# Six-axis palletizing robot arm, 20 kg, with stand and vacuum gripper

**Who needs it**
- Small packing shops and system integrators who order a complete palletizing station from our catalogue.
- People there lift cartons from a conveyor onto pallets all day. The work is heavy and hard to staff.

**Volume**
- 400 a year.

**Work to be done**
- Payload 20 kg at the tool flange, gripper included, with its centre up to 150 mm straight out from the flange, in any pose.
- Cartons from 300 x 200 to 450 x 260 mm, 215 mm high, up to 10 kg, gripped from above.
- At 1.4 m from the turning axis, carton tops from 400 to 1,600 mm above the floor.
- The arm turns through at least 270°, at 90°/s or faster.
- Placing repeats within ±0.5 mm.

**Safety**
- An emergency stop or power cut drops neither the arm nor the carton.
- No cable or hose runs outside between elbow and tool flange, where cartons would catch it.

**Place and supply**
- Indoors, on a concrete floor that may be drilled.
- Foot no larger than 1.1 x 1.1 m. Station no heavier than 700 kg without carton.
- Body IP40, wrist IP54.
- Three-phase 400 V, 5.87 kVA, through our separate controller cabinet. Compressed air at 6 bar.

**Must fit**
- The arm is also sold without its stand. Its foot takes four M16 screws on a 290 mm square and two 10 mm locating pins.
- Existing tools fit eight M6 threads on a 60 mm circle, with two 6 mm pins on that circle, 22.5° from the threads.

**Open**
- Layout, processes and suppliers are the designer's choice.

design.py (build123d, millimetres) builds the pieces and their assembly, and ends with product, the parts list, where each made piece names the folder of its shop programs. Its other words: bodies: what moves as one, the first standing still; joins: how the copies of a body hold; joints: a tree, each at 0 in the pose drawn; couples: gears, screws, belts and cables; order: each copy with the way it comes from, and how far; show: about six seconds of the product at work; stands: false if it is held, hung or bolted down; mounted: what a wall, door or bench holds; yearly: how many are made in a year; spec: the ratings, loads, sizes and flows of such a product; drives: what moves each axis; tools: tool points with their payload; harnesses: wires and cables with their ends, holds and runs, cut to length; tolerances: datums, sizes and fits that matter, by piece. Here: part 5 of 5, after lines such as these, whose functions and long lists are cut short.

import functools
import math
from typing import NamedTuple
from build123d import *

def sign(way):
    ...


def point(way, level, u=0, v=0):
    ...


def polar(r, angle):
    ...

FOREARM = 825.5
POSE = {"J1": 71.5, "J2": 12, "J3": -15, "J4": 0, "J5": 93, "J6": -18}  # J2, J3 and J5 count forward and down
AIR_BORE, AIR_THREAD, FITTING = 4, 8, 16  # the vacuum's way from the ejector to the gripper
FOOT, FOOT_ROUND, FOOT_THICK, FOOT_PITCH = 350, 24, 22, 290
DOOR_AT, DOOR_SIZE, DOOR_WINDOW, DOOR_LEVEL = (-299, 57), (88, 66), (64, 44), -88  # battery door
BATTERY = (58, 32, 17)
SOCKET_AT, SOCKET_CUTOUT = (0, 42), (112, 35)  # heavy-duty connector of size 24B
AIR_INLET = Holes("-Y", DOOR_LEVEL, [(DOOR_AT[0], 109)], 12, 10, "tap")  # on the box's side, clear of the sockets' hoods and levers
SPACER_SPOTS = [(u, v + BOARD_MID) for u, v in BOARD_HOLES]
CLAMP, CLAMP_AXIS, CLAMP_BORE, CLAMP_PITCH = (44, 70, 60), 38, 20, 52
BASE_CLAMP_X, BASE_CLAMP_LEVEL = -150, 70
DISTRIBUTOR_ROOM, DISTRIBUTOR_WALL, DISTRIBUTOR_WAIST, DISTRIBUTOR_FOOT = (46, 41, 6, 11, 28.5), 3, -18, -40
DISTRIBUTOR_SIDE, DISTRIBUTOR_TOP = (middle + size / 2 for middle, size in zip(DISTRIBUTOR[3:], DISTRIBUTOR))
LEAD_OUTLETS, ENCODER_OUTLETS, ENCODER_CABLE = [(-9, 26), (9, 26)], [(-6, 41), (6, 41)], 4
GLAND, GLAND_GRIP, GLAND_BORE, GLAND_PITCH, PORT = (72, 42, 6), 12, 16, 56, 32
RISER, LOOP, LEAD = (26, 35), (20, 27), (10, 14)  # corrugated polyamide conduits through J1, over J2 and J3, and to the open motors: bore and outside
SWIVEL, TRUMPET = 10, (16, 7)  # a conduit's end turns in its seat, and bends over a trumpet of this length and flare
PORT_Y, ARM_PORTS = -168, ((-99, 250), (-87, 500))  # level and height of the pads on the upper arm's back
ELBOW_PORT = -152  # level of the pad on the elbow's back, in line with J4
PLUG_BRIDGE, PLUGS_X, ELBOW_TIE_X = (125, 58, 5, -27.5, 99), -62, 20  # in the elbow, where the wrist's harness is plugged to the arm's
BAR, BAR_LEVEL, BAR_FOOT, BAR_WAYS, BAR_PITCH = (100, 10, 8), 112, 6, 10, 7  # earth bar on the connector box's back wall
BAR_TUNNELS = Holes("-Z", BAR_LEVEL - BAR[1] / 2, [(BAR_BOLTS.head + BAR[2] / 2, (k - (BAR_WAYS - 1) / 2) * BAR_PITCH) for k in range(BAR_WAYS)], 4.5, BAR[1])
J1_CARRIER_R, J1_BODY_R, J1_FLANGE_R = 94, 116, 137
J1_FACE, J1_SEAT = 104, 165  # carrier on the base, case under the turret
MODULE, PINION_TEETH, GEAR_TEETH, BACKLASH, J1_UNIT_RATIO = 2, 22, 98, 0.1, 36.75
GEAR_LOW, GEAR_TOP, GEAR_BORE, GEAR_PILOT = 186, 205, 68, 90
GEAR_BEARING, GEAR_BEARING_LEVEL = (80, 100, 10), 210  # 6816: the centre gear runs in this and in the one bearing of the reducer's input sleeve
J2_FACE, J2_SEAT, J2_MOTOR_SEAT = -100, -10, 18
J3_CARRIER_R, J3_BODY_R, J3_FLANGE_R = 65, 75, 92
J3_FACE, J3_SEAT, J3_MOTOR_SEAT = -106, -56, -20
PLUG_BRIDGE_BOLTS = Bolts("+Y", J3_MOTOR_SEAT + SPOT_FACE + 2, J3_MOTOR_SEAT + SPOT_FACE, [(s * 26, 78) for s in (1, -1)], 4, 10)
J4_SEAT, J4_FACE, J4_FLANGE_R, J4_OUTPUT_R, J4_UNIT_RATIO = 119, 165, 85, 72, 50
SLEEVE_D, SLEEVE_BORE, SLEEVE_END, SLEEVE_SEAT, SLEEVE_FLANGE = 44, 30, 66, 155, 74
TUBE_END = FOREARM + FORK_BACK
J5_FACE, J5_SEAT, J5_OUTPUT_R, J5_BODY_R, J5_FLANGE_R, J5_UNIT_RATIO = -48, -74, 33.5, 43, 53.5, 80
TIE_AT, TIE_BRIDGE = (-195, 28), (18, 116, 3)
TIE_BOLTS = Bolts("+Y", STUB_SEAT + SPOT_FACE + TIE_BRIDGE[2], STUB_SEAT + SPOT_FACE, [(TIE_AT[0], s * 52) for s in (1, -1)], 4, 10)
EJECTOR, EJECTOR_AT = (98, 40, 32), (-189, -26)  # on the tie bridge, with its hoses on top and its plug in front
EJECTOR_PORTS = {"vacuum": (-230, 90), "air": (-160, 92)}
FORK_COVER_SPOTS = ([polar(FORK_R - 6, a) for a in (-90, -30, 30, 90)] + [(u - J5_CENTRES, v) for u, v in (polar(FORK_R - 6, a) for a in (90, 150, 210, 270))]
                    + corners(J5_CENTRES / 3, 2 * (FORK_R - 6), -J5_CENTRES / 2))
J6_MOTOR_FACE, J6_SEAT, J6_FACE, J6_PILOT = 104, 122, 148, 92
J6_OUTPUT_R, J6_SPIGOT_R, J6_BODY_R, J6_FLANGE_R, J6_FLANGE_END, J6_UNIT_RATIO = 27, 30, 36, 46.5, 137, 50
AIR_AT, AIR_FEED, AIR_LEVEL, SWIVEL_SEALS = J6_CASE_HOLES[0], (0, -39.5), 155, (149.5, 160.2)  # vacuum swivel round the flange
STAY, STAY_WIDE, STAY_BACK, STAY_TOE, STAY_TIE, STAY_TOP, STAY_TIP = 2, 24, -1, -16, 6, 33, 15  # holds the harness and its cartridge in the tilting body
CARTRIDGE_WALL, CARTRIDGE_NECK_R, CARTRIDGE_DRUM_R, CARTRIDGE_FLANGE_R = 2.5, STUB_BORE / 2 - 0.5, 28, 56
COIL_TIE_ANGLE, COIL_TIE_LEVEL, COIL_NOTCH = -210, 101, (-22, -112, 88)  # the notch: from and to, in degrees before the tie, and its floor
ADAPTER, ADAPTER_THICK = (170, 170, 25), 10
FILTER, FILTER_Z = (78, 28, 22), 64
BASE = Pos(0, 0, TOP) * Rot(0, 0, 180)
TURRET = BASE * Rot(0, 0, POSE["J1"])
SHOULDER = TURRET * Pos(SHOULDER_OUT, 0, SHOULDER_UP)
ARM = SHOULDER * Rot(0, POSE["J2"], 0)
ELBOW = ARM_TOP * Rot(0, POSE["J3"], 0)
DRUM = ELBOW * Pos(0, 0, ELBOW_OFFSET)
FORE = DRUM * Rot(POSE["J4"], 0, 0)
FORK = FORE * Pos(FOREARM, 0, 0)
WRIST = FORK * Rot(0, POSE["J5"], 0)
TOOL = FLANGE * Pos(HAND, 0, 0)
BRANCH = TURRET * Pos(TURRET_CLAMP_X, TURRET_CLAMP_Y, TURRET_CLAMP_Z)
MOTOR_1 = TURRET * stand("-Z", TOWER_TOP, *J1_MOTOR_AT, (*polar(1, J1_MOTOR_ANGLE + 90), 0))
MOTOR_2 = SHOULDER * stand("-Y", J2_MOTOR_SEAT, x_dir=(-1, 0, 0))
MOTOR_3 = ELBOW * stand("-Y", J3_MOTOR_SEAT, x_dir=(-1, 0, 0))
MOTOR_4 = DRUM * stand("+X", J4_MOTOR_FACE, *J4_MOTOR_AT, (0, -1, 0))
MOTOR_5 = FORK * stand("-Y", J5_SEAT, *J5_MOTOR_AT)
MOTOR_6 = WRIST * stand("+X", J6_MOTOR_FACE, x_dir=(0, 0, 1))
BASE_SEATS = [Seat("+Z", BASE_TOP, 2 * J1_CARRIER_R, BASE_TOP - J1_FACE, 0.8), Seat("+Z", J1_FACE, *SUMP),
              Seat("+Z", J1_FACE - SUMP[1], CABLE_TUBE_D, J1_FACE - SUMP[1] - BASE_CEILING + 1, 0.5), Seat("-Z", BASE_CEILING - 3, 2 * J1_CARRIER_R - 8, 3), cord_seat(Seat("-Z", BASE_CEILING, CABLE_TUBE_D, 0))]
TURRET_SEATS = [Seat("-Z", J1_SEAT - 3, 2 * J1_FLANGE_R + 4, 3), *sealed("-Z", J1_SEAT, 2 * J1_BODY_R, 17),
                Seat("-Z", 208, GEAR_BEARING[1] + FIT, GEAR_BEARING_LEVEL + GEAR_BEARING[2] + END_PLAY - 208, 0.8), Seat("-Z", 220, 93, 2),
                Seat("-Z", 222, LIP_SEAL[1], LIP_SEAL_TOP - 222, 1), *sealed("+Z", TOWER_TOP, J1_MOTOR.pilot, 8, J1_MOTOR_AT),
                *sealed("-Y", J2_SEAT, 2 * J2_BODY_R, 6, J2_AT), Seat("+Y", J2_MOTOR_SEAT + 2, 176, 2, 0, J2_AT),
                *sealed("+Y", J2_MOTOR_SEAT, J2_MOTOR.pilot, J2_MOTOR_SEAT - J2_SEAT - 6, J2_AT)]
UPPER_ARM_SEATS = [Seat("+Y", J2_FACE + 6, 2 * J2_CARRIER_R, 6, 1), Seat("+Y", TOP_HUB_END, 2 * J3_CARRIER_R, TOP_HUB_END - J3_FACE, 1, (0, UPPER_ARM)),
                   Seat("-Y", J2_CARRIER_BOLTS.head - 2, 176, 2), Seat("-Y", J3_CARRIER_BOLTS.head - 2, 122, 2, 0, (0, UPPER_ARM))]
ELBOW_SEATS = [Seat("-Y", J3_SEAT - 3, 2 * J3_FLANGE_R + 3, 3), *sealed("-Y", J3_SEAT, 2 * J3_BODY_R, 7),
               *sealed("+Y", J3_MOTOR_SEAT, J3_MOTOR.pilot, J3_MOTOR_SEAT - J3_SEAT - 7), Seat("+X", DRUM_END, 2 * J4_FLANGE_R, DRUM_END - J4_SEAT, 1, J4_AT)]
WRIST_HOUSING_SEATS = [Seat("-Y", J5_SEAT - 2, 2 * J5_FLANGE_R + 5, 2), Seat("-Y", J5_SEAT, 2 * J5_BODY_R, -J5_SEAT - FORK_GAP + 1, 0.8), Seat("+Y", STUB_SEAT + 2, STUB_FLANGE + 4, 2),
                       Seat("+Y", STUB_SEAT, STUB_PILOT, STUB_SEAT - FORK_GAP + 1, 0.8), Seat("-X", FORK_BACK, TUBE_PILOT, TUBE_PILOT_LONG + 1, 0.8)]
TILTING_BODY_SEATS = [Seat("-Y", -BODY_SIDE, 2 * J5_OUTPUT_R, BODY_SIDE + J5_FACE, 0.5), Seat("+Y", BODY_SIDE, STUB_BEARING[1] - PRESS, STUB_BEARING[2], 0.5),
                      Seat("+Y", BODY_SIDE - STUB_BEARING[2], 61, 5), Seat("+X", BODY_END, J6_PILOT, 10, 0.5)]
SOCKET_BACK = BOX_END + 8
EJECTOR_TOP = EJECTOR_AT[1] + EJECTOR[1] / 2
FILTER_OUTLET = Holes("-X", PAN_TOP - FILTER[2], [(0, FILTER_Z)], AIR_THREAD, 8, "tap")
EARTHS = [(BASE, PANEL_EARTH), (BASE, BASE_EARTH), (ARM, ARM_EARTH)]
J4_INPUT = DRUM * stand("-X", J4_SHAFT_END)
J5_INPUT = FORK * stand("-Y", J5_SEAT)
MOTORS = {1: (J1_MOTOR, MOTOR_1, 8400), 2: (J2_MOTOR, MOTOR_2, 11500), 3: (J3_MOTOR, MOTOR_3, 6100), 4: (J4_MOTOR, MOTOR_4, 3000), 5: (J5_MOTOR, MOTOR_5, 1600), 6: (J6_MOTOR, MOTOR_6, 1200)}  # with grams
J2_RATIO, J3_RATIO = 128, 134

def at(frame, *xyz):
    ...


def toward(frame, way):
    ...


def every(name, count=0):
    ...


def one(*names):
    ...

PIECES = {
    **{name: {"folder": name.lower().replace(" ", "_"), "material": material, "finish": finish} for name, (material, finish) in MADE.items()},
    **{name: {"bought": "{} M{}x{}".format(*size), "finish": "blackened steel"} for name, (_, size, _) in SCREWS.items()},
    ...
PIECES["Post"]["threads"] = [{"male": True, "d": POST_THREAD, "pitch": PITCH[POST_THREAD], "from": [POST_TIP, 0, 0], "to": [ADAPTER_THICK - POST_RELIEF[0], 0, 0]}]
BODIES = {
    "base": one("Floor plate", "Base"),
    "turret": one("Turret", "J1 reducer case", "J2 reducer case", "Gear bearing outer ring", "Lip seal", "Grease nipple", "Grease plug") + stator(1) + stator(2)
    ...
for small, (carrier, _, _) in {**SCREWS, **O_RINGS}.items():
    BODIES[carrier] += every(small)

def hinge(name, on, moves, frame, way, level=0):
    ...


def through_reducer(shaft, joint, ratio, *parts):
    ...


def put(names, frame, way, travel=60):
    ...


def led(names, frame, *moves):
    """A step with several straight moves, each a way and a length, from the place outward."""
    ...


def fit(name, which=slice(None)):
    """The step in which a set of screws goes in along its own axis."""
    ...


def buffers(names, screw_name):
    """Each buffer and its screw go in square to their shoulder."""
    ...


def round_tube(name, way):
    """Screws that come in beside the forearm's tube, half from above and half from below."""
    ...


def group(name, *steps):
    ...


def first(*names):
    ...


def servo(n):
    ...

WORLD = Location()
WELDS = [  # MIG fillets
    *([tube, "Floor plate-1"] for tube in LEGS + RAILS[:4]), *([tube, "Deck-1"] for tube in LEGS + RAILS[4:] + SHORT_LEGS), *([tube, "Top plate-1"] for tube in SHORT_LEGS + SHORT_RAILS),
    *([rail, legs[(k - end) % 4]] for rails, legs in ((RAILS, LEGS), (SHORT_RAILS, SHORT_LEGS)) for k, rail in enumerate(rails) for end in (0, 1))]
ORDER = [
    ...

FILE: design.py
    put("@foot", BASE, "+Z"), *(led(every(name, 4)[k:k + 2], BASE, ("+Z", 60), (way, 150)) for name in ("Foot washer", "Foot screw") for k, way in ((0, "+Y"), (2, "-Y"))),
    put("Connector box-1", BASE, "-X"), fit("Box screw"), put("Earth bar-1", BASE, "-X", 110), put(every("Earth bar screw"), BASE, "-X", 110), put("Air inlet-1", BASE, AIR_INLET.way),
    put(every("Grease nipple", 2) + one("Grease plug", "Tube grommet"), BASE, "+Z", 20),
    group("J1 drive", servo(1), put("J1 pinion-1", MOTOR_1, "+Z"), fit("J1 pinion screw, thread lock"), put("J1 pilot O-ring-1", MOTOR_1, "+Z", 100)),
    put("@J1 drive", MOTOR_1, "-Z", 400), fit("J1 motor screw"),
    put("J2 case O-ring-1", SHOULDER, "-Y"), put(one("J2 reducer case", "J2 reducer carrier"), SHOULDER, "-Y", 220), fit("J2 case screw"),
    *buffers(every("Shoulder buffer", 2), "J2 buffer screw"), put(one("J2 outer O-ring", "J2 inner O-ring"), ARM, "-Y"), put("Upper arm-1", ARM, "-Y", 220), fit("J2 carrier screw"),
    group("J2 drive", servo(2), put("J2 input gear-1", MOTOR_2, "+Z", 80), fit("J2 input screw, thread lock"), put("J2 pilot O-ring-1", MOTOR_2, "+Z", 100)),
    put("@J2 drive", MOTOR_2, "-Z", 280), fit("J2 motor screw"), put("Conduit distributor-1", TURRET, "-X"), fit("Turret clamp screw"),
    group("J4 reducer", first("J4 circular spline", "J4 flexspline", "J4 wave generator"), put("J4 pulley-1", DRUM, "-X"), fit("J4 pulley screw, thread lock"),
          put("J4 sleeve-1", DRUM, "+X", 110), fit("Sleeve screw, thread lock")),
    group("J3 drive", servo(3), put("J3 input gear-1", MOTOR_3, "+Z", 80), fit("J3 input screw, thread lock"), put("J3 pilot O-ring-1", MOTOR_3, "+Z", 100)),
    group("J4 drive", servo(4), put("J4 motor bracket-1", MOTOR_4, "+Z"), fit("J4 motor screw"), put("J4 motor pulley-1", MOTOR_4, "+Z"),
          put("J4 end washer-1", MOTOR_4, "+Z"), fit("J4 end screw, thread lock")),
    group("elbow", first("Elbow housing"), put("J3 case O-ring-1", ELBOW, "-Y"), put(one("J3 reducer case", "J3 reducer carrier"), ELBOW, "-Y", 80), fit("J3 case screw"),
          put(one("J3 outer O-ring", "J3 inner O-ring"), ELBOW, "-Y"), *buffers(every("Elbow buffer", 2), "J3 buffer screw"), put("Cable gland-3", ELBOW, "-X"), fit("Elbow gland screw"),
          put("Plug bridge-1", ELBOW, "+Y", 130), fit("Plug bridge screw"), put("@J4 reducer", DRUM, "+X", 100), fit("J4 case screw"), put("@J3 drive", ELBOW, "+Y", 220), fit("J3 motor screw")),
    put("@elbow", ELBOW, "+Y", 80), fit("J3 carrier screw"), put(every("Grease plug", 3)[1:], ARM, "-Y", 140), put("Grease nipple-3", ELBOW, "+X"),
    put(every("Cable gland", 2) + ["Earth washer-3"], ARM, "-X"), fit("Arm gland screw"), fit("Arm earth screw"),
    group("forearm tube", first("Forearm tube"), put("Neck dowel-1", FORE, "+X")), put("@forearm tube", FORE, "+X"), *round_tube("Tube root screw", "+X"),
    group("tool flange", first("Tool flange"), put(every("Flange dowel", 2), TOOL, "+X")),
    group("J5 drive", servo(5), put("J5 motor plate-1", MOTOR_5, "+Z"), fit("J5 motor screw"), put("J5 motor pulley-1", MOTOR_5, "+Z"), put("End washer-1", MOTOR_5, "+Z"), fit("J5 end screw, thread lock")),
    group("J6 drive", servo(6), put("J6 motor flange-1", WRIST, "+X"), fit("J6 motor screw"), put("Air fitting-1", WRIST, "-X", 120), put("J6 coupling-1", WRIST, "+X"),
          put("J6 wave generator-1", WRIST, "+X"), fit("Coupling screw, thread lock"), put("End washer-3", WRIST, "+X"), fit("J6 end screw, thread lock"), put("Air O-ring-1", WRIST, "+X"),
          put(one("J6 circular spline", "J6 flexspline"), WRIST, "+X"), fit("J6 case screw"), put("@tool flange", WRIST, "+X"), fit("Flange screw, thread lock")),
    group("nose", first("Nose"), put(every("Swivel seal", 2), WRIST, "+X", 30), put("Air tube-1", WRIST, "-X")),
    group("wrist", first("Wrist housing"), put("Tilting body-1", FORK, "+X", 160), put(one("J5 circular spline", "J5 flexspline", "J5 wave generator"), FORK, "-Y"),
          fit("J5 case screw"), put(every("J5 output screw"), FORK, "+Y", 180), put("Tie bracket-1", FORK, "+Y", 180), put(every("Tie bracket screw, thread lock"), FORK, "+Y", 180),
          put(one("Stub bearing inner ring", "Stub bearing outer ring"), FORK, "+Y"),
          put("J5 stub-1", FORK, "+Y"), fit("Stub screw, thread lock"), put("Cable cartridge-1", FORK, "+Y", 80), put(every("Cartridge screw, thread lock"), FORK, "+Y", 80),
          put("J5 pulley-1", FORK, "-Y"), put("End washer-2", FORK, "-Y"), fit("J5 pulley screw, thread lock"),
          put("@J5 drive", FORK, "-Y", 160), {"put": ["J5 belt-1"], "in_place": "wound"}, fit("J5 plate screw, thread lock"), put("Tie bridge-1", FORK, "+Y"), fit("Tie bridge screw")),
    put("@wrist", FORE, "+X"), *round_tube("Tube neck screw", "-X"),
    put("Ejector-1", FORK, "+Y"), put("Silencer seal-1", FORK, "-Z"), put("Silencer-1", FORK, "-Z"), fit("Ejector screw, thread lock"),
    led(["@J4 drive"], ELBOW, ("-X", 4), ("+Y", 120)), {"put": ["J4 belt-1"], "in_place": "wound"}, put(every("Bracket washer", 4), ELBOW, "+Y"), fit("J4 bracket screw, thread lock"),
    put("@J6 drive", WRIST, "+X", 120), put("@nose", WRIST, "+X"), fit("Nose screw"),
    group("board", first("Encoder board"), put("Signal socket-1", BASE, "-X")),
    group("panel", first("Connector plate"), put("Power socket-1", BASE, "-X"), fit("Socket screw"), put(one("Earth washer") + every("Board spacer", len(SPACER_SPOTS)), BASE, "+X"),
          fit("Earth screw"), put("@board", BASE, "+X"), put(every("Jack post", 2), BASE, "-X"), fit("Board screw")),
    put("@panel", BASE, "-X", 80), fit("Panel screw"), *(led(names, BASE, ("-Z", 120), ("+Y", 450)) for names in (one("Hand hole cover"), every("Hand hole screw"))),
    group("door", first("Battery door"), put("Backup battery-1", BASE, "+Y"), fit("Holder screw")), put("@door", BASE, "-Y"), fit("Door screw"),
    put(every("Arm hatch", 2), ARM, "+Y", 20), fit("Hatch screw, thread lock"), put("Elbow gasket-1", ELBOW, "+Y"), put("Elbow cover-1", ELBOW, "+Y"), fit("Elbow cover screw"),
    put("Wrist gasket-1", FORK, "+Y"), put("Wrist cover-1", FORK, "+Y"), fit("Wrist cover screw", slice(len(FORK_COVER_SPOTS))),
    put("Wrist gasket-2", FORK, "-Y"), put("Wrist cover-2", FORK, "-Y"), fit("Wrist cover screw", slice(len(FORK_COVER_SPOTS), None)),
    put("Cap gasket-1", WRIST, "-X"), put("Wrist cap-1", WRIST, "-X"), fit("Cap screw"),
    put(every("Flange O-ring"), TOOL, "+X"), put("Adapter plate-1", TOOL, "+X"), fit("Adapter screw"), put("Angle fitting-1", TOOL, "+X"),
    group("gripper", first("Gripper bridge"), put(every("Post", 4), TOOL, "-X"), fit("Post screw, thread lock"), put("Suction plate-1", TOOL, "+X"), fit("Bridge screw, thread lock"),
          put("Filter O-ring-1", TOOL, "-X"), put("Vacuum filter-1", TOOL, "-X", 140), fit("Filter screw, thread lock"), put("Air fitting-2", TOOL, "-X"),
          put("Suction gasket-1", TOOL, "+X"), put("Throttle sheet-1", TOOL, "+X"), fit("Sheet screw, thread lock"), put("Foam pad-1", TOOL, "+X")),
    put("@gripper", TOOL, "+X"), put(every("Post nut, thread lock", 4), TOOL, "-X", 15), put("Carton-1", TOOL, "+X"),
]


# ---------------------------------------------------------------- wiring
# The cabinet is left out. It takes 3 x 400 V, 5.87 kVA, and its stop button drops two contactors ahead of the drives, and the brakes' supply.
#   Motors:   one servo drive each, up to 400 V, with the amps below and three times as much at peak; power socket, wires U, V, W and PE
#   Brakes:   24 V, 0.3 to 0.9 A each, one fused output a drive, released by current; power socket, wires B+ and B-
#   Encoders: 5 V, 0.7 A in all, and an RS-485 pair to each drive; D-sub of the encoder board, then one screened cable each
#   Turn counters: 3.6 V from the backup battery, through the board and the encoder cables
#   Gripper:  24 V, 0.15 A, two controller outputs (suck, blow off) and one input (vacuum reached); D-sub, board, and one cable to the ejector in the wrist
#             A hose takes 6 bar there, and another the vacuum to the swivel in the nose. The suction valve latches, so a stop or a power cut drops no carton;
#             if the air fails, the non-return valve shuts and the vacuum switch stops the arm
#   Earth:    the power socket's leading earth contact is wired to the earth bar, and that to the base, the connector plate, the upper arm and each motor,
#             one wire a terminal; no earth goes through an ordinary pole. The bar meets the box, and the base the pedestal, on bare faces
# J1's and J2's phases take the socket's six 40 A contacts. The wrist has a harness of its own, plugged to the arm's in the elbow.
# Across the joints the fine-stranded wires, cables and hose lie loose and greased, so that each twists by itself: in a sleeve inside the castings,
# and in conduit wherever they are in the open. The M23 plugs take their conduit in a sealed adapter. Brake wires are insulated for the motors' voltage.
WINDINGS = {1: (1.5, 5.9, 0.8), 2: (2.5, 8.7, 0.9), 3: (0.75, 2.8, 0.8), 4: (0.5, 2.2, 0.4), 5: (0.5, 1.3, 0.3), 6: (0.5, 0.8, 0.3)}  # mm2, amps, brake's amps
PLUGS = {1: ("M23 6", "-Z", "M12 6", "-Z"), 2: ("M23 6", None, "M12 6", None), 3: ("Mini-Fit 2x3", None, "M8 6", "-Y"),
         4: ("Mini-Fit 2x3", None, "M8 6", None), 5: ("Mini-Fit 2x3", None, "M8 6", None), 6: ("Mini-Fit 2x3", None, "Micro-Fit 2x3", None)}  # power, encoder, each with the way of its angled exit, if it has one
EJECTOR_CORES = (("GRIP_24V", "brown", 0.15), ("GRIP_0V", "blue", 0.15), ("SUCK", "white", 0.01), ("BLOW", "grey", 0.01), ("GRIPPED", "black", 0.01))
ENCODER_CORES = (("+5V", "red", 0.11), ("GND", "black", 0.11), ("E{}P", "blue", 0.02), ("E{}N", "violet", 0.02), ("VBAT", "orange", 0.001), ("GND", "brown", 0.001))


def end(on, by, frame, place, way, **more):
    return {"on": on, "by": by, "at": at(frame, *place), "out": toward(frame, way), **{word: toward(frame, side) for word, side in more.items() if side}}


MARKED = {"keyed": "a sleeve with the axis's number"}
ARM_AXES, WRIST_AXES = (1, 2, 3, 4), (5, 6)


def motor_ends(n):
    (m, frame, _), (power, power_exit, signal, signal_exit) = MOTORS[n], PLUGS[n]
    way, carrier = ("-Z", "encoder") if m.rear else ("+X", "brake")
    return {f"motor {n}": {**end(f"J{n} {carrier}-1", power, frame, m.power_socket, way, row=None if power_exit else "+Y", exit=power_exit), **MARKED},
            f"encoder {n}": {**end(f"J{n} encoder-1", signal, frame, m.encoder_socket, way, row="+Y" * m.rear, exit=signal_exit), **MARKED}}


def elbow_ends(way, other):
    """One half of each pair between the two harnesses."""
    return {name: {**end("Plug bridge-1", by, DRUM, (PLUGS_X, PLUG_BRIDGE_BOLTS.head + y, z), way, row="+Y"), "mates": f"{other}.{name}"}
            for name, by, y, z in (("wrist power", "Mini-Fit 2x6", 15, 15), ("wrist signals", "Micro-Fit 2x9", 15, -14), ("wrist air", "fitting", 8, 0))}


def socket_pins(n):
    return [*(f"power.{3 * n - k}" for k in (2, 1, 0)), f"bar.{n}", *(f"power.{2 * n + k}" for k in (17, 18))]


def bar_end(first_way, ways):
    """A row of the earth bar's terminals."""
    x, y = BAR_TUNNELS.spots[first_way]
    return {**end("Earth bar-1", "ferrule", BASE, (x, y + (ways - 1) * BAR_PITCH / 2, BAR_TUNNELS.level), "-Z", row="+Y"), "pitch": BAR_PITCH}


def earth_end(name, way, frame, b):
    return end(f"{name} screw-1", "ring M4", frame, point(b.way, b.joint, *b.spots[0]), way, row=b.way)


def earth_wire(start, stop, mm2=2.5):
    return ["PE", start, stop, f"{mm2} mm2 PTFE flex green-yellow"]


def plug_pins(plug, skip=0):
    return [f"{plug}.{6 * skip + pin}" for pin in range(1, 7)]


def motor_wires(n, starts, stops):
    mm2, amps, brake = WINDINGS[n]
    cores = [("U", mm2, "brown", amps), ("V", mm2, "black", amps), ("W", mm2, "grey", amps), ("PE", mm2, "green-yellow", 0), ("B+", 0.34, "red", brake), ("B-", 0.34, "blue", brake)]
    return [[net if net == "PE" else f"M{n} {net}", a, b, f"{size} mm2 PTFE flex 600 V {colour}", load] for a, b, (net, size, colour, load) in zip(starts, stops, cores)]


def signal_cable(cores, n, start, stop, skips=(0, 0)):
    return {"kind": f"{len(cores)}x0.14 screened robot cable, twisted pairs, PTFE", "d": ENCODER_CABLE, "from": start, "to": stop,
            "cores": [[net.format(n), *(str(6 * skip + pin) for skip in skips), colour, amps] for pin, (net, colour, amps) in enumerate(cores, 1)]}


def hold(word, copy, frame, place, way):
    return {word: copy, "at": at(frame, *place), "along": toward(frame, way)}


def run(start, length, stop, frame=WORLD, *points, cover=None):
    via = [start, length, *(at(frame, *p) for p in points), stop]
    return {"via": via, "cover": cover} if cover else via


def hose(start, stop):
    return {"kind": "black PU air hose", "d": 6, "from": start, "to": stop}


def conduit(size):
    return f"conduit {size[0]}"


def round_j5(r, angle, level):
    return tuple(point("Y", level, *polar(r, angle)))


COIL_START, COIL_END, COIL_R, COIL_LOW = COIL_TIE_ANGLE - POSE["J5"], 450, 38, 88  # 1.5 turns at one end of J5's range, 2.15 at the other
COIL = [round_j5(COIL_R, COIL_END + (COIL_START - COIL_END) * k / 14, COIL_LOW + (COIL_TIE_LEVEL - COIL_LOW) * min(max(k - 4, 0) / 6, 1)) for k in range(14)]
HARNESSES = [
    {"name": "Arm", "after": "J4 bracket screw, thread lock-4",
     "ends": {"power": {**end("Connector plate-1", "heavy-duty 46", BASE, (SOCKET_BACK, *SOCKET_AT), "+X", row="+Y"), "drawn": "Power socket-1", "amps": 16},
              "bar": bar_end(3, 7), "arm earth": earth_end("Arm earth", "+Z", *EARTHS[2]),
              "air": end("Air inlet-1", "fitting", BASE, point("Y", AIR_INLET.level + FITTING, *AIR_INLET.spots[0]), "+Y"),
              **{f"board {n}": {"board": "Encoder board-1", "ref": f"J{n}", **MARKED} for n in MOTORS}, "board gripper": {"board": "Encoder board-1", "ref": "J8"},
              **{name: plug for n in ARM_AXES for name, plug in motor_ends(n).items()}, **elbow_ends("-X", "Wrist")},
     "holds": {"base": hold("by", "Cable clamp-1", BASE, (BASE_CLAMP_X + SWIVEL, 0, BASE_CLAMP_LEVEL - CLAMP_AXIS), "+X"),
               **{name: hold("by", "Conduit distributor-1", BRANCH, (0, 0, z), "+Z") for name, z in (("riser", DISTRIBUTOR_WAIST - SWIVEL), ("turret", DISTRIBUTOR_TOP + SWIVEL))},
               **{f"{name} {n}": hold("by", "Conduit distributor-1", BRANCH, (x, DISTRIBUTOR_SIDE - SWIVEL / 2, z), "+Y")
                  for name, spots in (("lead", LEAD_OUTLETS), ("signal", ENCODER_OUTLETS)) for n, (x, z) in enumerate(spots, 1)},
               **{name: hold("by", f"Cable gland-{k}", ARM, (x - GLAND_GRIP - SWIVEL, PORT_Y, z), "+X") for k, name, (x, z) in zip((1, 2), ("arm in", "arm out"), ARM_PORTS)},
               "elbow": hold("by", "Cable gland-3", DRUM, (ELBOW_PORT - GLAND_GRIP - SWIVEL, 0, 0), "+X")},
     "runs": [run("power", 255, "base", BASE, (-290, 0, 22), (-212, 0, 68), cover="braid"), run("bar", 185, "base"), run("air", 230, "base"), run("board gripper", 260, "base"),
              *(run(f"board {n}", 253, "base", BASE, (-275, 16 * n - 56, 84), (-245, 12 * n - 42, 48), (-212, 12 * n - 42, 12)) for n in MOTORS),
              run("arm in", 105, "arm earth", ARM, (-138, PORT_Y, 232), (-114, PORT_Y, 202)),
              run("base", 634, "riser", BASE, (-75, 0, 32), (-24, 0, 55), (0, 0, 112), (0, 0, 250), cover=conduit(RISER)), run("riser", 91.5, "turret"),
              *(run("riser", length, f"{name} {n}") for name, length in (("lead", 84), ("signal", 97)) for n in (1, 2)),
              run("lead 1", 330, "motor 1", TURRET, (-50, 135, 600), (-120, 120, 545), cover=conduit(LEAD)), run("signal 1", 270, "encoder 1", TURRET, (-45, 120, 615), (-100, 110, 540)),
              run("lead 2", 280, "motor 2", TURRET, (-25, 145, 595), (-55, 172, 535), cover=conduit(LEAD)), run("signal 2", 290, "encoder 2", TURRET, (-10, 150, 615), (0, 200, 535)),
              run("turret", 1080, "arm in", TURRET, (-5, -40, 815), (-50, -105, 1010), (-215, -100, 1055), (-210, -130, 870), cover=conduit(LOOP)),
              run("arm in", 452, "arm out", ARM, (-10, -175, 290), (25, -180, 375), (-5, -175, 460), cover="sleeve"),
              run("arm out", 1015, "elbow", ARM, (-320, -160, 475), (-545, -70, 550), (-410, 15, 740), cover=conduit(LOOP)),
              run("elbow", 210, "motor 3", ELBOW, (-105, 35, 75), (-112, 80, 20), cover="braid"), run("elbow", 230, "encoder 3", ELBOW, (-95, 50, 88), (-76, 105, 60)),
              run("elbow", 155, "motor 4", DRUM, (-105, -8, 28), (-72, -14, 46)), run("elbow", 210, "encoder 4", DRUM, (-105, -35, 10), (-80, -52, 38)),
              *(run("elbow", 120, name) for name in ("wrist power", "wrist signals", "wrist air"))],
     "wires": [*(wire for n in MOTORS for wire in motor_wires(n, socket_pins(n), plug_pins(f"motor {n}") if n in ARM_AXES else plug_pins("wrist power", n - 5))),
               earth_wire("bar.7", "arm earth.1")],
     "cables": [*(signal_cable(ENCODER_CORES, n, f"board {n}", f"encoder {n}") for n in ARM_AXES), *(signal_cable(ENCODER_CORES, n, f"board {n}", "wrist signals", (0, n - 5)) for n in WRIST_AXES),
                signal_cable(EJECTOR_CORES, 0, "board gripper", "wrist signals", (0, 2)), hose("air", "wrist air")]},
    {"name": "Wrist", "after": "Tube neck screw-12",
     "ends": {**elbow_ends("+X", "Arm"), **{name: plug for n in WRIST_AXES for name, plug in motor_ends(n).items()},
              **{f"ejector {port}": {**end("Ejector-1", "fitting", FORK, (*spot, EJECTOR_TOP), "+Z"), "after": "Silencer-1"} for port, spot in EJECTOR_PORTS.items()},
              "ejector plug": end("Ejector-1", "JST PA 5", FORK, (EJECTOR_AT[0] + EJECTOR[0] / 2, 86, EJECTOR_AT[1]), "+X", row="+Z"),
              "swivel": end("Air fitting-1", "fitting", WRIST, (J6_MOTOR_FACE - FITTING, *AIR_FEED), "-X")},
     "holds": {"elbow": hold("tie", "Plug bridge-1", DRUM, (ELBOW_TIE_X, PLUG_BRIDGE_BOLTS.head + 8, 0), "+X"),
               "forearm": hold("tie", "Tie bridge-1", FORK, (TIE_AT[0], TIE_BOLTS.head + 8, TIE_AT[1]), "+X"),
               "coil": hold("tie", "Cable cartridge-1", WRIST * Rot(0, -COIL_TIE_ANGLE, 0), (CARTRIDGE_DRUM_R + 5.5, COIL_TIE_LEVEL, 0), "+Z"),
               "wrist": hold("tie", "Tie bracket-1", WRIST, (STAY_BACK - STAY - 6, STAY_TIE, 0), "+Y")},
     "runs": [*(run(name, 84, "elbow") for name in ("wrist power", "wrist signals", "wrist air")),
              run("elbow", 665, "forearm", DRUM, (SLEEVE_END, 0, 0), (300, 0, 0), (TUBE_END, 10, 5), (FOREARM - 255, 44, 20), cover="sleeve"),
              run("forearm", 125, "motor 5", FORK, (-155, 60, 28), (-140, 25, 18)), run("forearm", 125, "encoder 5", FORK, (-150, 77, 28), (-126, 55, 14)),
              run("ejector vacuum", 58, "forearm"), run("forearm", 60, "ejector air"), run("forearm", 145, "ejector plug", FORK, (-135, 76, 22), (-100, 78, -2)),
              run("forearm", 670, "coil", FORK, (-100, COIL_LOW, 34), *COIL, cover="sleeve"),
              run("coil", 150, "wrist", WRIST, *(round_j5(r, COIL_TIE_ANGLE - back, y) for r, back, y in ((32, 45, 101), (22, 100, 94), (13, 160, 75), (8, 150, 50))), cover="sleeve"),
              run("wrist", 85, "motor 6", WRIST, (-16, -20, 14), (-28, -14, 32)), run("wrist", 150, "encoder 6", WRIST, (-28, -22, 4), (-48, -6, 20), (-28, 8, 32)),
              run("wrist", 150, "swivel", WRIST, (-6, -22, -20), (25, -12, -40))],
     "wires": [wire for n in WRIST_AXES for wire in motor_wires(n, plug_pins("wrist power", n - 5), plug_pins(f"motor {n}"))],
     "cables": [*(signal_cable(ENCODER_CORES, n, "wrist signals", f"encoder {n}", (n - 5, 0)) for n in WRIST_AXES), signal_cable(EJECTOR_CORES, 0, "wrist signals", "ejector plug", (2, 0)),
                hose("wrist air", "ejector air"), hose("ejector vacuum", "swivel")]},
    {"name": "Earth", "after": "Earth bar screw-2",
     "ends": {"contact": end("Power socket-1", "ferrule", BASE, (SOCKET_BACK, -50, SOCKET_AT[1]), "+X"), "plate": earth_end("Earth", "+Y", *EARTHS[0]),
              "base": earth_end("Base earth", "-X", *EARTHS[1]), **{f"bar {k + 1}": bar_end(k, 1) for k in range(3)}},
     "runs": [run("contact", 190, "bar 1"), run("plate", 180, "bar 2"), run("base", 125, "bar 3")],
     "wires": [earth_wire("contact.1", "bar 1.1", 4), earth_wire("plate.1", "bar 2.1"), earth_wire("base.1", "bar 3.1", 4)]},
    {"name": "Battery", "after": "Board screw-4",
     "ends": {"board": {"board": "Encoder board-1", "ref": "J7"}, "cell": end("Backup battery-1", "JST XH 2", BASE, (DOOR_AT[0], DOOR_LEVEL + BATTERY[2], DOOR_AT[1]), "+Y", row="+X")},
     "runs": [run("board", 130, "cell")], "wires": [["BAT", "board.1", "cell.1", "AWG26 red", 0.001], ["GND", "board.2", "cell.2", "AWG26 black", 0.001]]},
    {"name": "Gripper air", "after": "Post nut, thread lock-4",
     "ends": {"flange": end("Angle fitting-1", "fitting", TOOL, (ADAPTER_THICK + FITTING - 6, 0, FITTING), "+Z"),
              "filter": end("Air fitting-2", "fitting", TOOL, (FILTER_OUTLET.level - FITTING, 0, FILTER_Z), "-X")},
     "runs": [run("flange", 88, "filter")], "cables": [hose("flange", "filter")]},
]


def drawing(face, register, *seats, position=0.05):
    """A casting's datums, a face and its register, and the bores that are held to them. Bearing seats are drawn at the middle of their band."""
    def middle(s, out=0):
        return list(point(s.way, s.level - sign(s.way) * s.depth / 2, s.spot[0] + out, s.spot[1]))

    def band(s):
        return "H7" if not s.d % 1 else "JS7" if s.d > GEAR_BEARING[1] else "JS6"

    return {"general": "ISO 2768-mK", "datums": [list(face), middle(register, register.d / 2)],
            "features": [{"at": middle(s, s.d / 2), "size": band(s), "position": position, "ra": 1.6} for s in (register, *seats)]}

# Bores on one axis (a reducer's pilot, and its motor's pilot or the centre gear's bearing seat) are cut in one set-up, and clocked to each other within 0.03.
TOLERANCES = {"Base": drawing((FOOT_PITCH / 2, 0, 0), BASE_SEATS[0]),
              "Turret": drawing((J1_FLANGE_R - 2, 0, J1_SEAT), *(s for s in TURRET_SEATS if s.lead), position=0.06),
              "Upper arm": drawing((0, J2_FACE, 0), *UPPER_ARM_SEATS[:2], position=0.15),
              "Elbow housing": drawing((J3_FLANGE_R - 2, J3_SEAT, 0), *(s for s in ELBOW_SEATS if s.lead), position=0.04),
              "Wrist housing": drawing((0, J5_SEAT, J5_FLANGE_R - 2), *(s for s in WRIST_HOUSING_SEATS if s.lead)),
              "Tilting body": drawing((0, J5_FACE, 0), *(s for s in TILTING_BODY_SEATS if s.lead))}


def stance(turn, shoulder, elbow, twist, seconds, roll=0):
    angles = {"J1": turn, "J2": shoulder, "J3": elbow, "J4": roll, "J5": 90 - shoulder - elbow, "J6": twist}
    return {"move": {joint: angle - POSE[joint] for joint, angle in angles.items()}, "seconds": seconds}


product = {
    "name": "Six-axis palletizing robot arm, 20 kg, on a pedestal, with vacuum gripper",
    "yearly": 400,
    "pieces": PIECES,
    "bodies": BODIES,
    "joins": [*([*pair, "weld"] for pair in WELDS), *([pin, "Top plate-1", "press"] for pin in one("Foot dowel", "Diamond pin")), *([pin, "Tool flange-1", "press"] for pin in every("Flange dowel", 2)),
              ["Gear bearing inner ring-1", "Centre gear-1", "press"], ["Lip seal-1", "Turret-1", "press"], ["Tube grommet-1", "Cable tube-1", "press"],
              ["Stub bearing outer ring-1", "Tilting body-1", "press"], ["Neck dowel-1", "Forearm tube-1", "press"], ["Signal socket-1", "Encoder board-1", "solder"],
              ["Air tube-1", "Nose-1", "glue"], ["Foam pad-1", "Throttle sheet-1", "glue"]],
    "joints": [hinge("J1", "base", "turret", TURRET, "+Z", 140), hinge("J2", "turret", "upper arm", SHOULDER, "+Y", -50), hinge("J3", "upper arm", "elbow", ELBOW, "+Y", -78),
               hinge("J4", "elbow", "forearm", DRUM, "+X", 133), hinge("J5", "forearm", "wrist", FORK, "+Y"), hinge("J6", "wrist", "tool", WRIST, "+X", 140),
               hinge("J1 input", "turret", "J1 input", TURRET, "+Z", GEAR_LOW), hinge("J1 rotor", "turret", "J1 rotor", MOTOR_1, "-Z"),
               hinge("J2 rotor", "turret", "J2 rotor", MOTOR_2, "-Z"), hinge("J3 rotor", "elbow", "J3 rotor", MOTOR_3, "-Z"),
               hinge("J4 input", "elbow", "J4 input", J4_INPUT, "-Z"), hinge("J4 rotor", "elbow", "J4 rotor", MOTOR_4, "+Z"),
               hinge("J5 input", "forearm", "J5 input", J5_INPUT, "-Z"), hinge("J5 rotor", "forearm", "J5 rotor", MOTOR_5, "-Z"),
               hinge("J6 rotor", "wrist", "J6 rotor", MOTOR_6, "+Z")],
    "couples": [through_reducer("J1 input", "J1", -J1_UNIT_RATIO, "J1 input sleeve", "J1 reducer carrier"),
                {"follows": "J1 rotor", "drive": "J1 input", "ratio": -GEAR_TEETH / PINION_TEETH, "between": one("J1 pinion", "Centre gear")},
                through_reducer("J2 rotor", "J2", J2_RATIO, "J2 input gear", "J2 reducer carrier"),
                through_reducer("J3 rotor", "J3", -J3_RATIO, "J3 input gear", "J3 reducer carrier"),
                through_reducer("J4 input", "J4", -J4_UNIT_RATIO, "J4 wave generator", "J4 flexspline"),
                {"follows": "J4 rotor", "drive": "J4 input", "between": one("J4 motor pulley", "J4 pulley"), "belt": "J4 belt-1"},
                through_reducer("J5 input", "J5", -J5_UNIT_RATIO, "J5 wave generator", "J5 flexspline"),
                {"follows": "J5 rotor", "drive": "J5 input", "between": one("J5 motor pulley", "J5 pulley"), "belt": "J5 belt-1"},
                through_reducer("J6 rotor", "J6", -J6_UNIT_RATIO, "J6 wave generator", "J6 flexspline")],
    # The motors of J1 to J3 give their rated torque up to 2000 rpm, two thirds of the top speed, and their rated power from there on.
    # Peaks are for an emergency stop; ramps keep J2 under 2100 N m. J1's main bearings must be rated for a tilt of 3500 N m, and 7000 in a stop:
    # weight and inertia give 1350 at rest, 3400 with J2 at 2100 and J1 at its rated torque and full speed, and 6300 with J2 at its peak.
    "drives": [{"joint": f"J{n}", "by": one(f"J{n} motor", f"J{n} rotor"), "rated": rated, "peak": peak, "speed": speed, "brake": True}
               for n, rated, peak, speed in ((1, 980, 2450, 110), (2, 1450, 4000, 140), (3, 510, 1500, 134), (4, 115, 340, 273), (5, 70, 178, 240), (6, 24, 70, 375))],
    # Load diagram: 20 kg in any pose with its centre up to 170 from the flange; further out, with the flange facing down, as in palletizing.
    "tools": [{"on": "Tool flange-1", "at": at(TOOL, 0, 0, 0), "payload_kg": 20}],
    "order": ORDER,
    "harnesses": HARNESSES,
    "tolerances": TOLERANCES,
    "show": [stance(150, 25, -5, 60, 1.1), stance(150, 58, 2, 60, 0.8), stance(150, 22, -12, 60, 0.8), stance(70, 8, -18, 20, 0.9, 25),
             stance(-10, 35, -8, -100, 1), stance(-10, 75, -5, -100, 0.8), stance(POSE["J1"], POSE["J2"], POSE["J3"], POSE["J6"], 1.2)],
    "stands": False,
    "mounted": one("Floor plate") + every("Anchor bolt", 8),
    # IP40 is the body's and IP54 the wrist's; flange sealant is left out
    "spec": {"grams": 626000, "volts": 400, "watts": 5870, "ip": 40, "mates": [["Tool flange-1", "PCD 60"], ["Base-1", "holes 290"]],
             "flows": [{"of": "air", "bar": 6, "in": at(WRIST, J6_MOTOR_FACE - FITTING + 2, *AIR_FEED), "out": at(TOOL, ADAPTER_THICK + FITTING - 6, 0, FITTING - 2), "bore": 3}]},  # the blow-off; the vacuum draws the other way
}
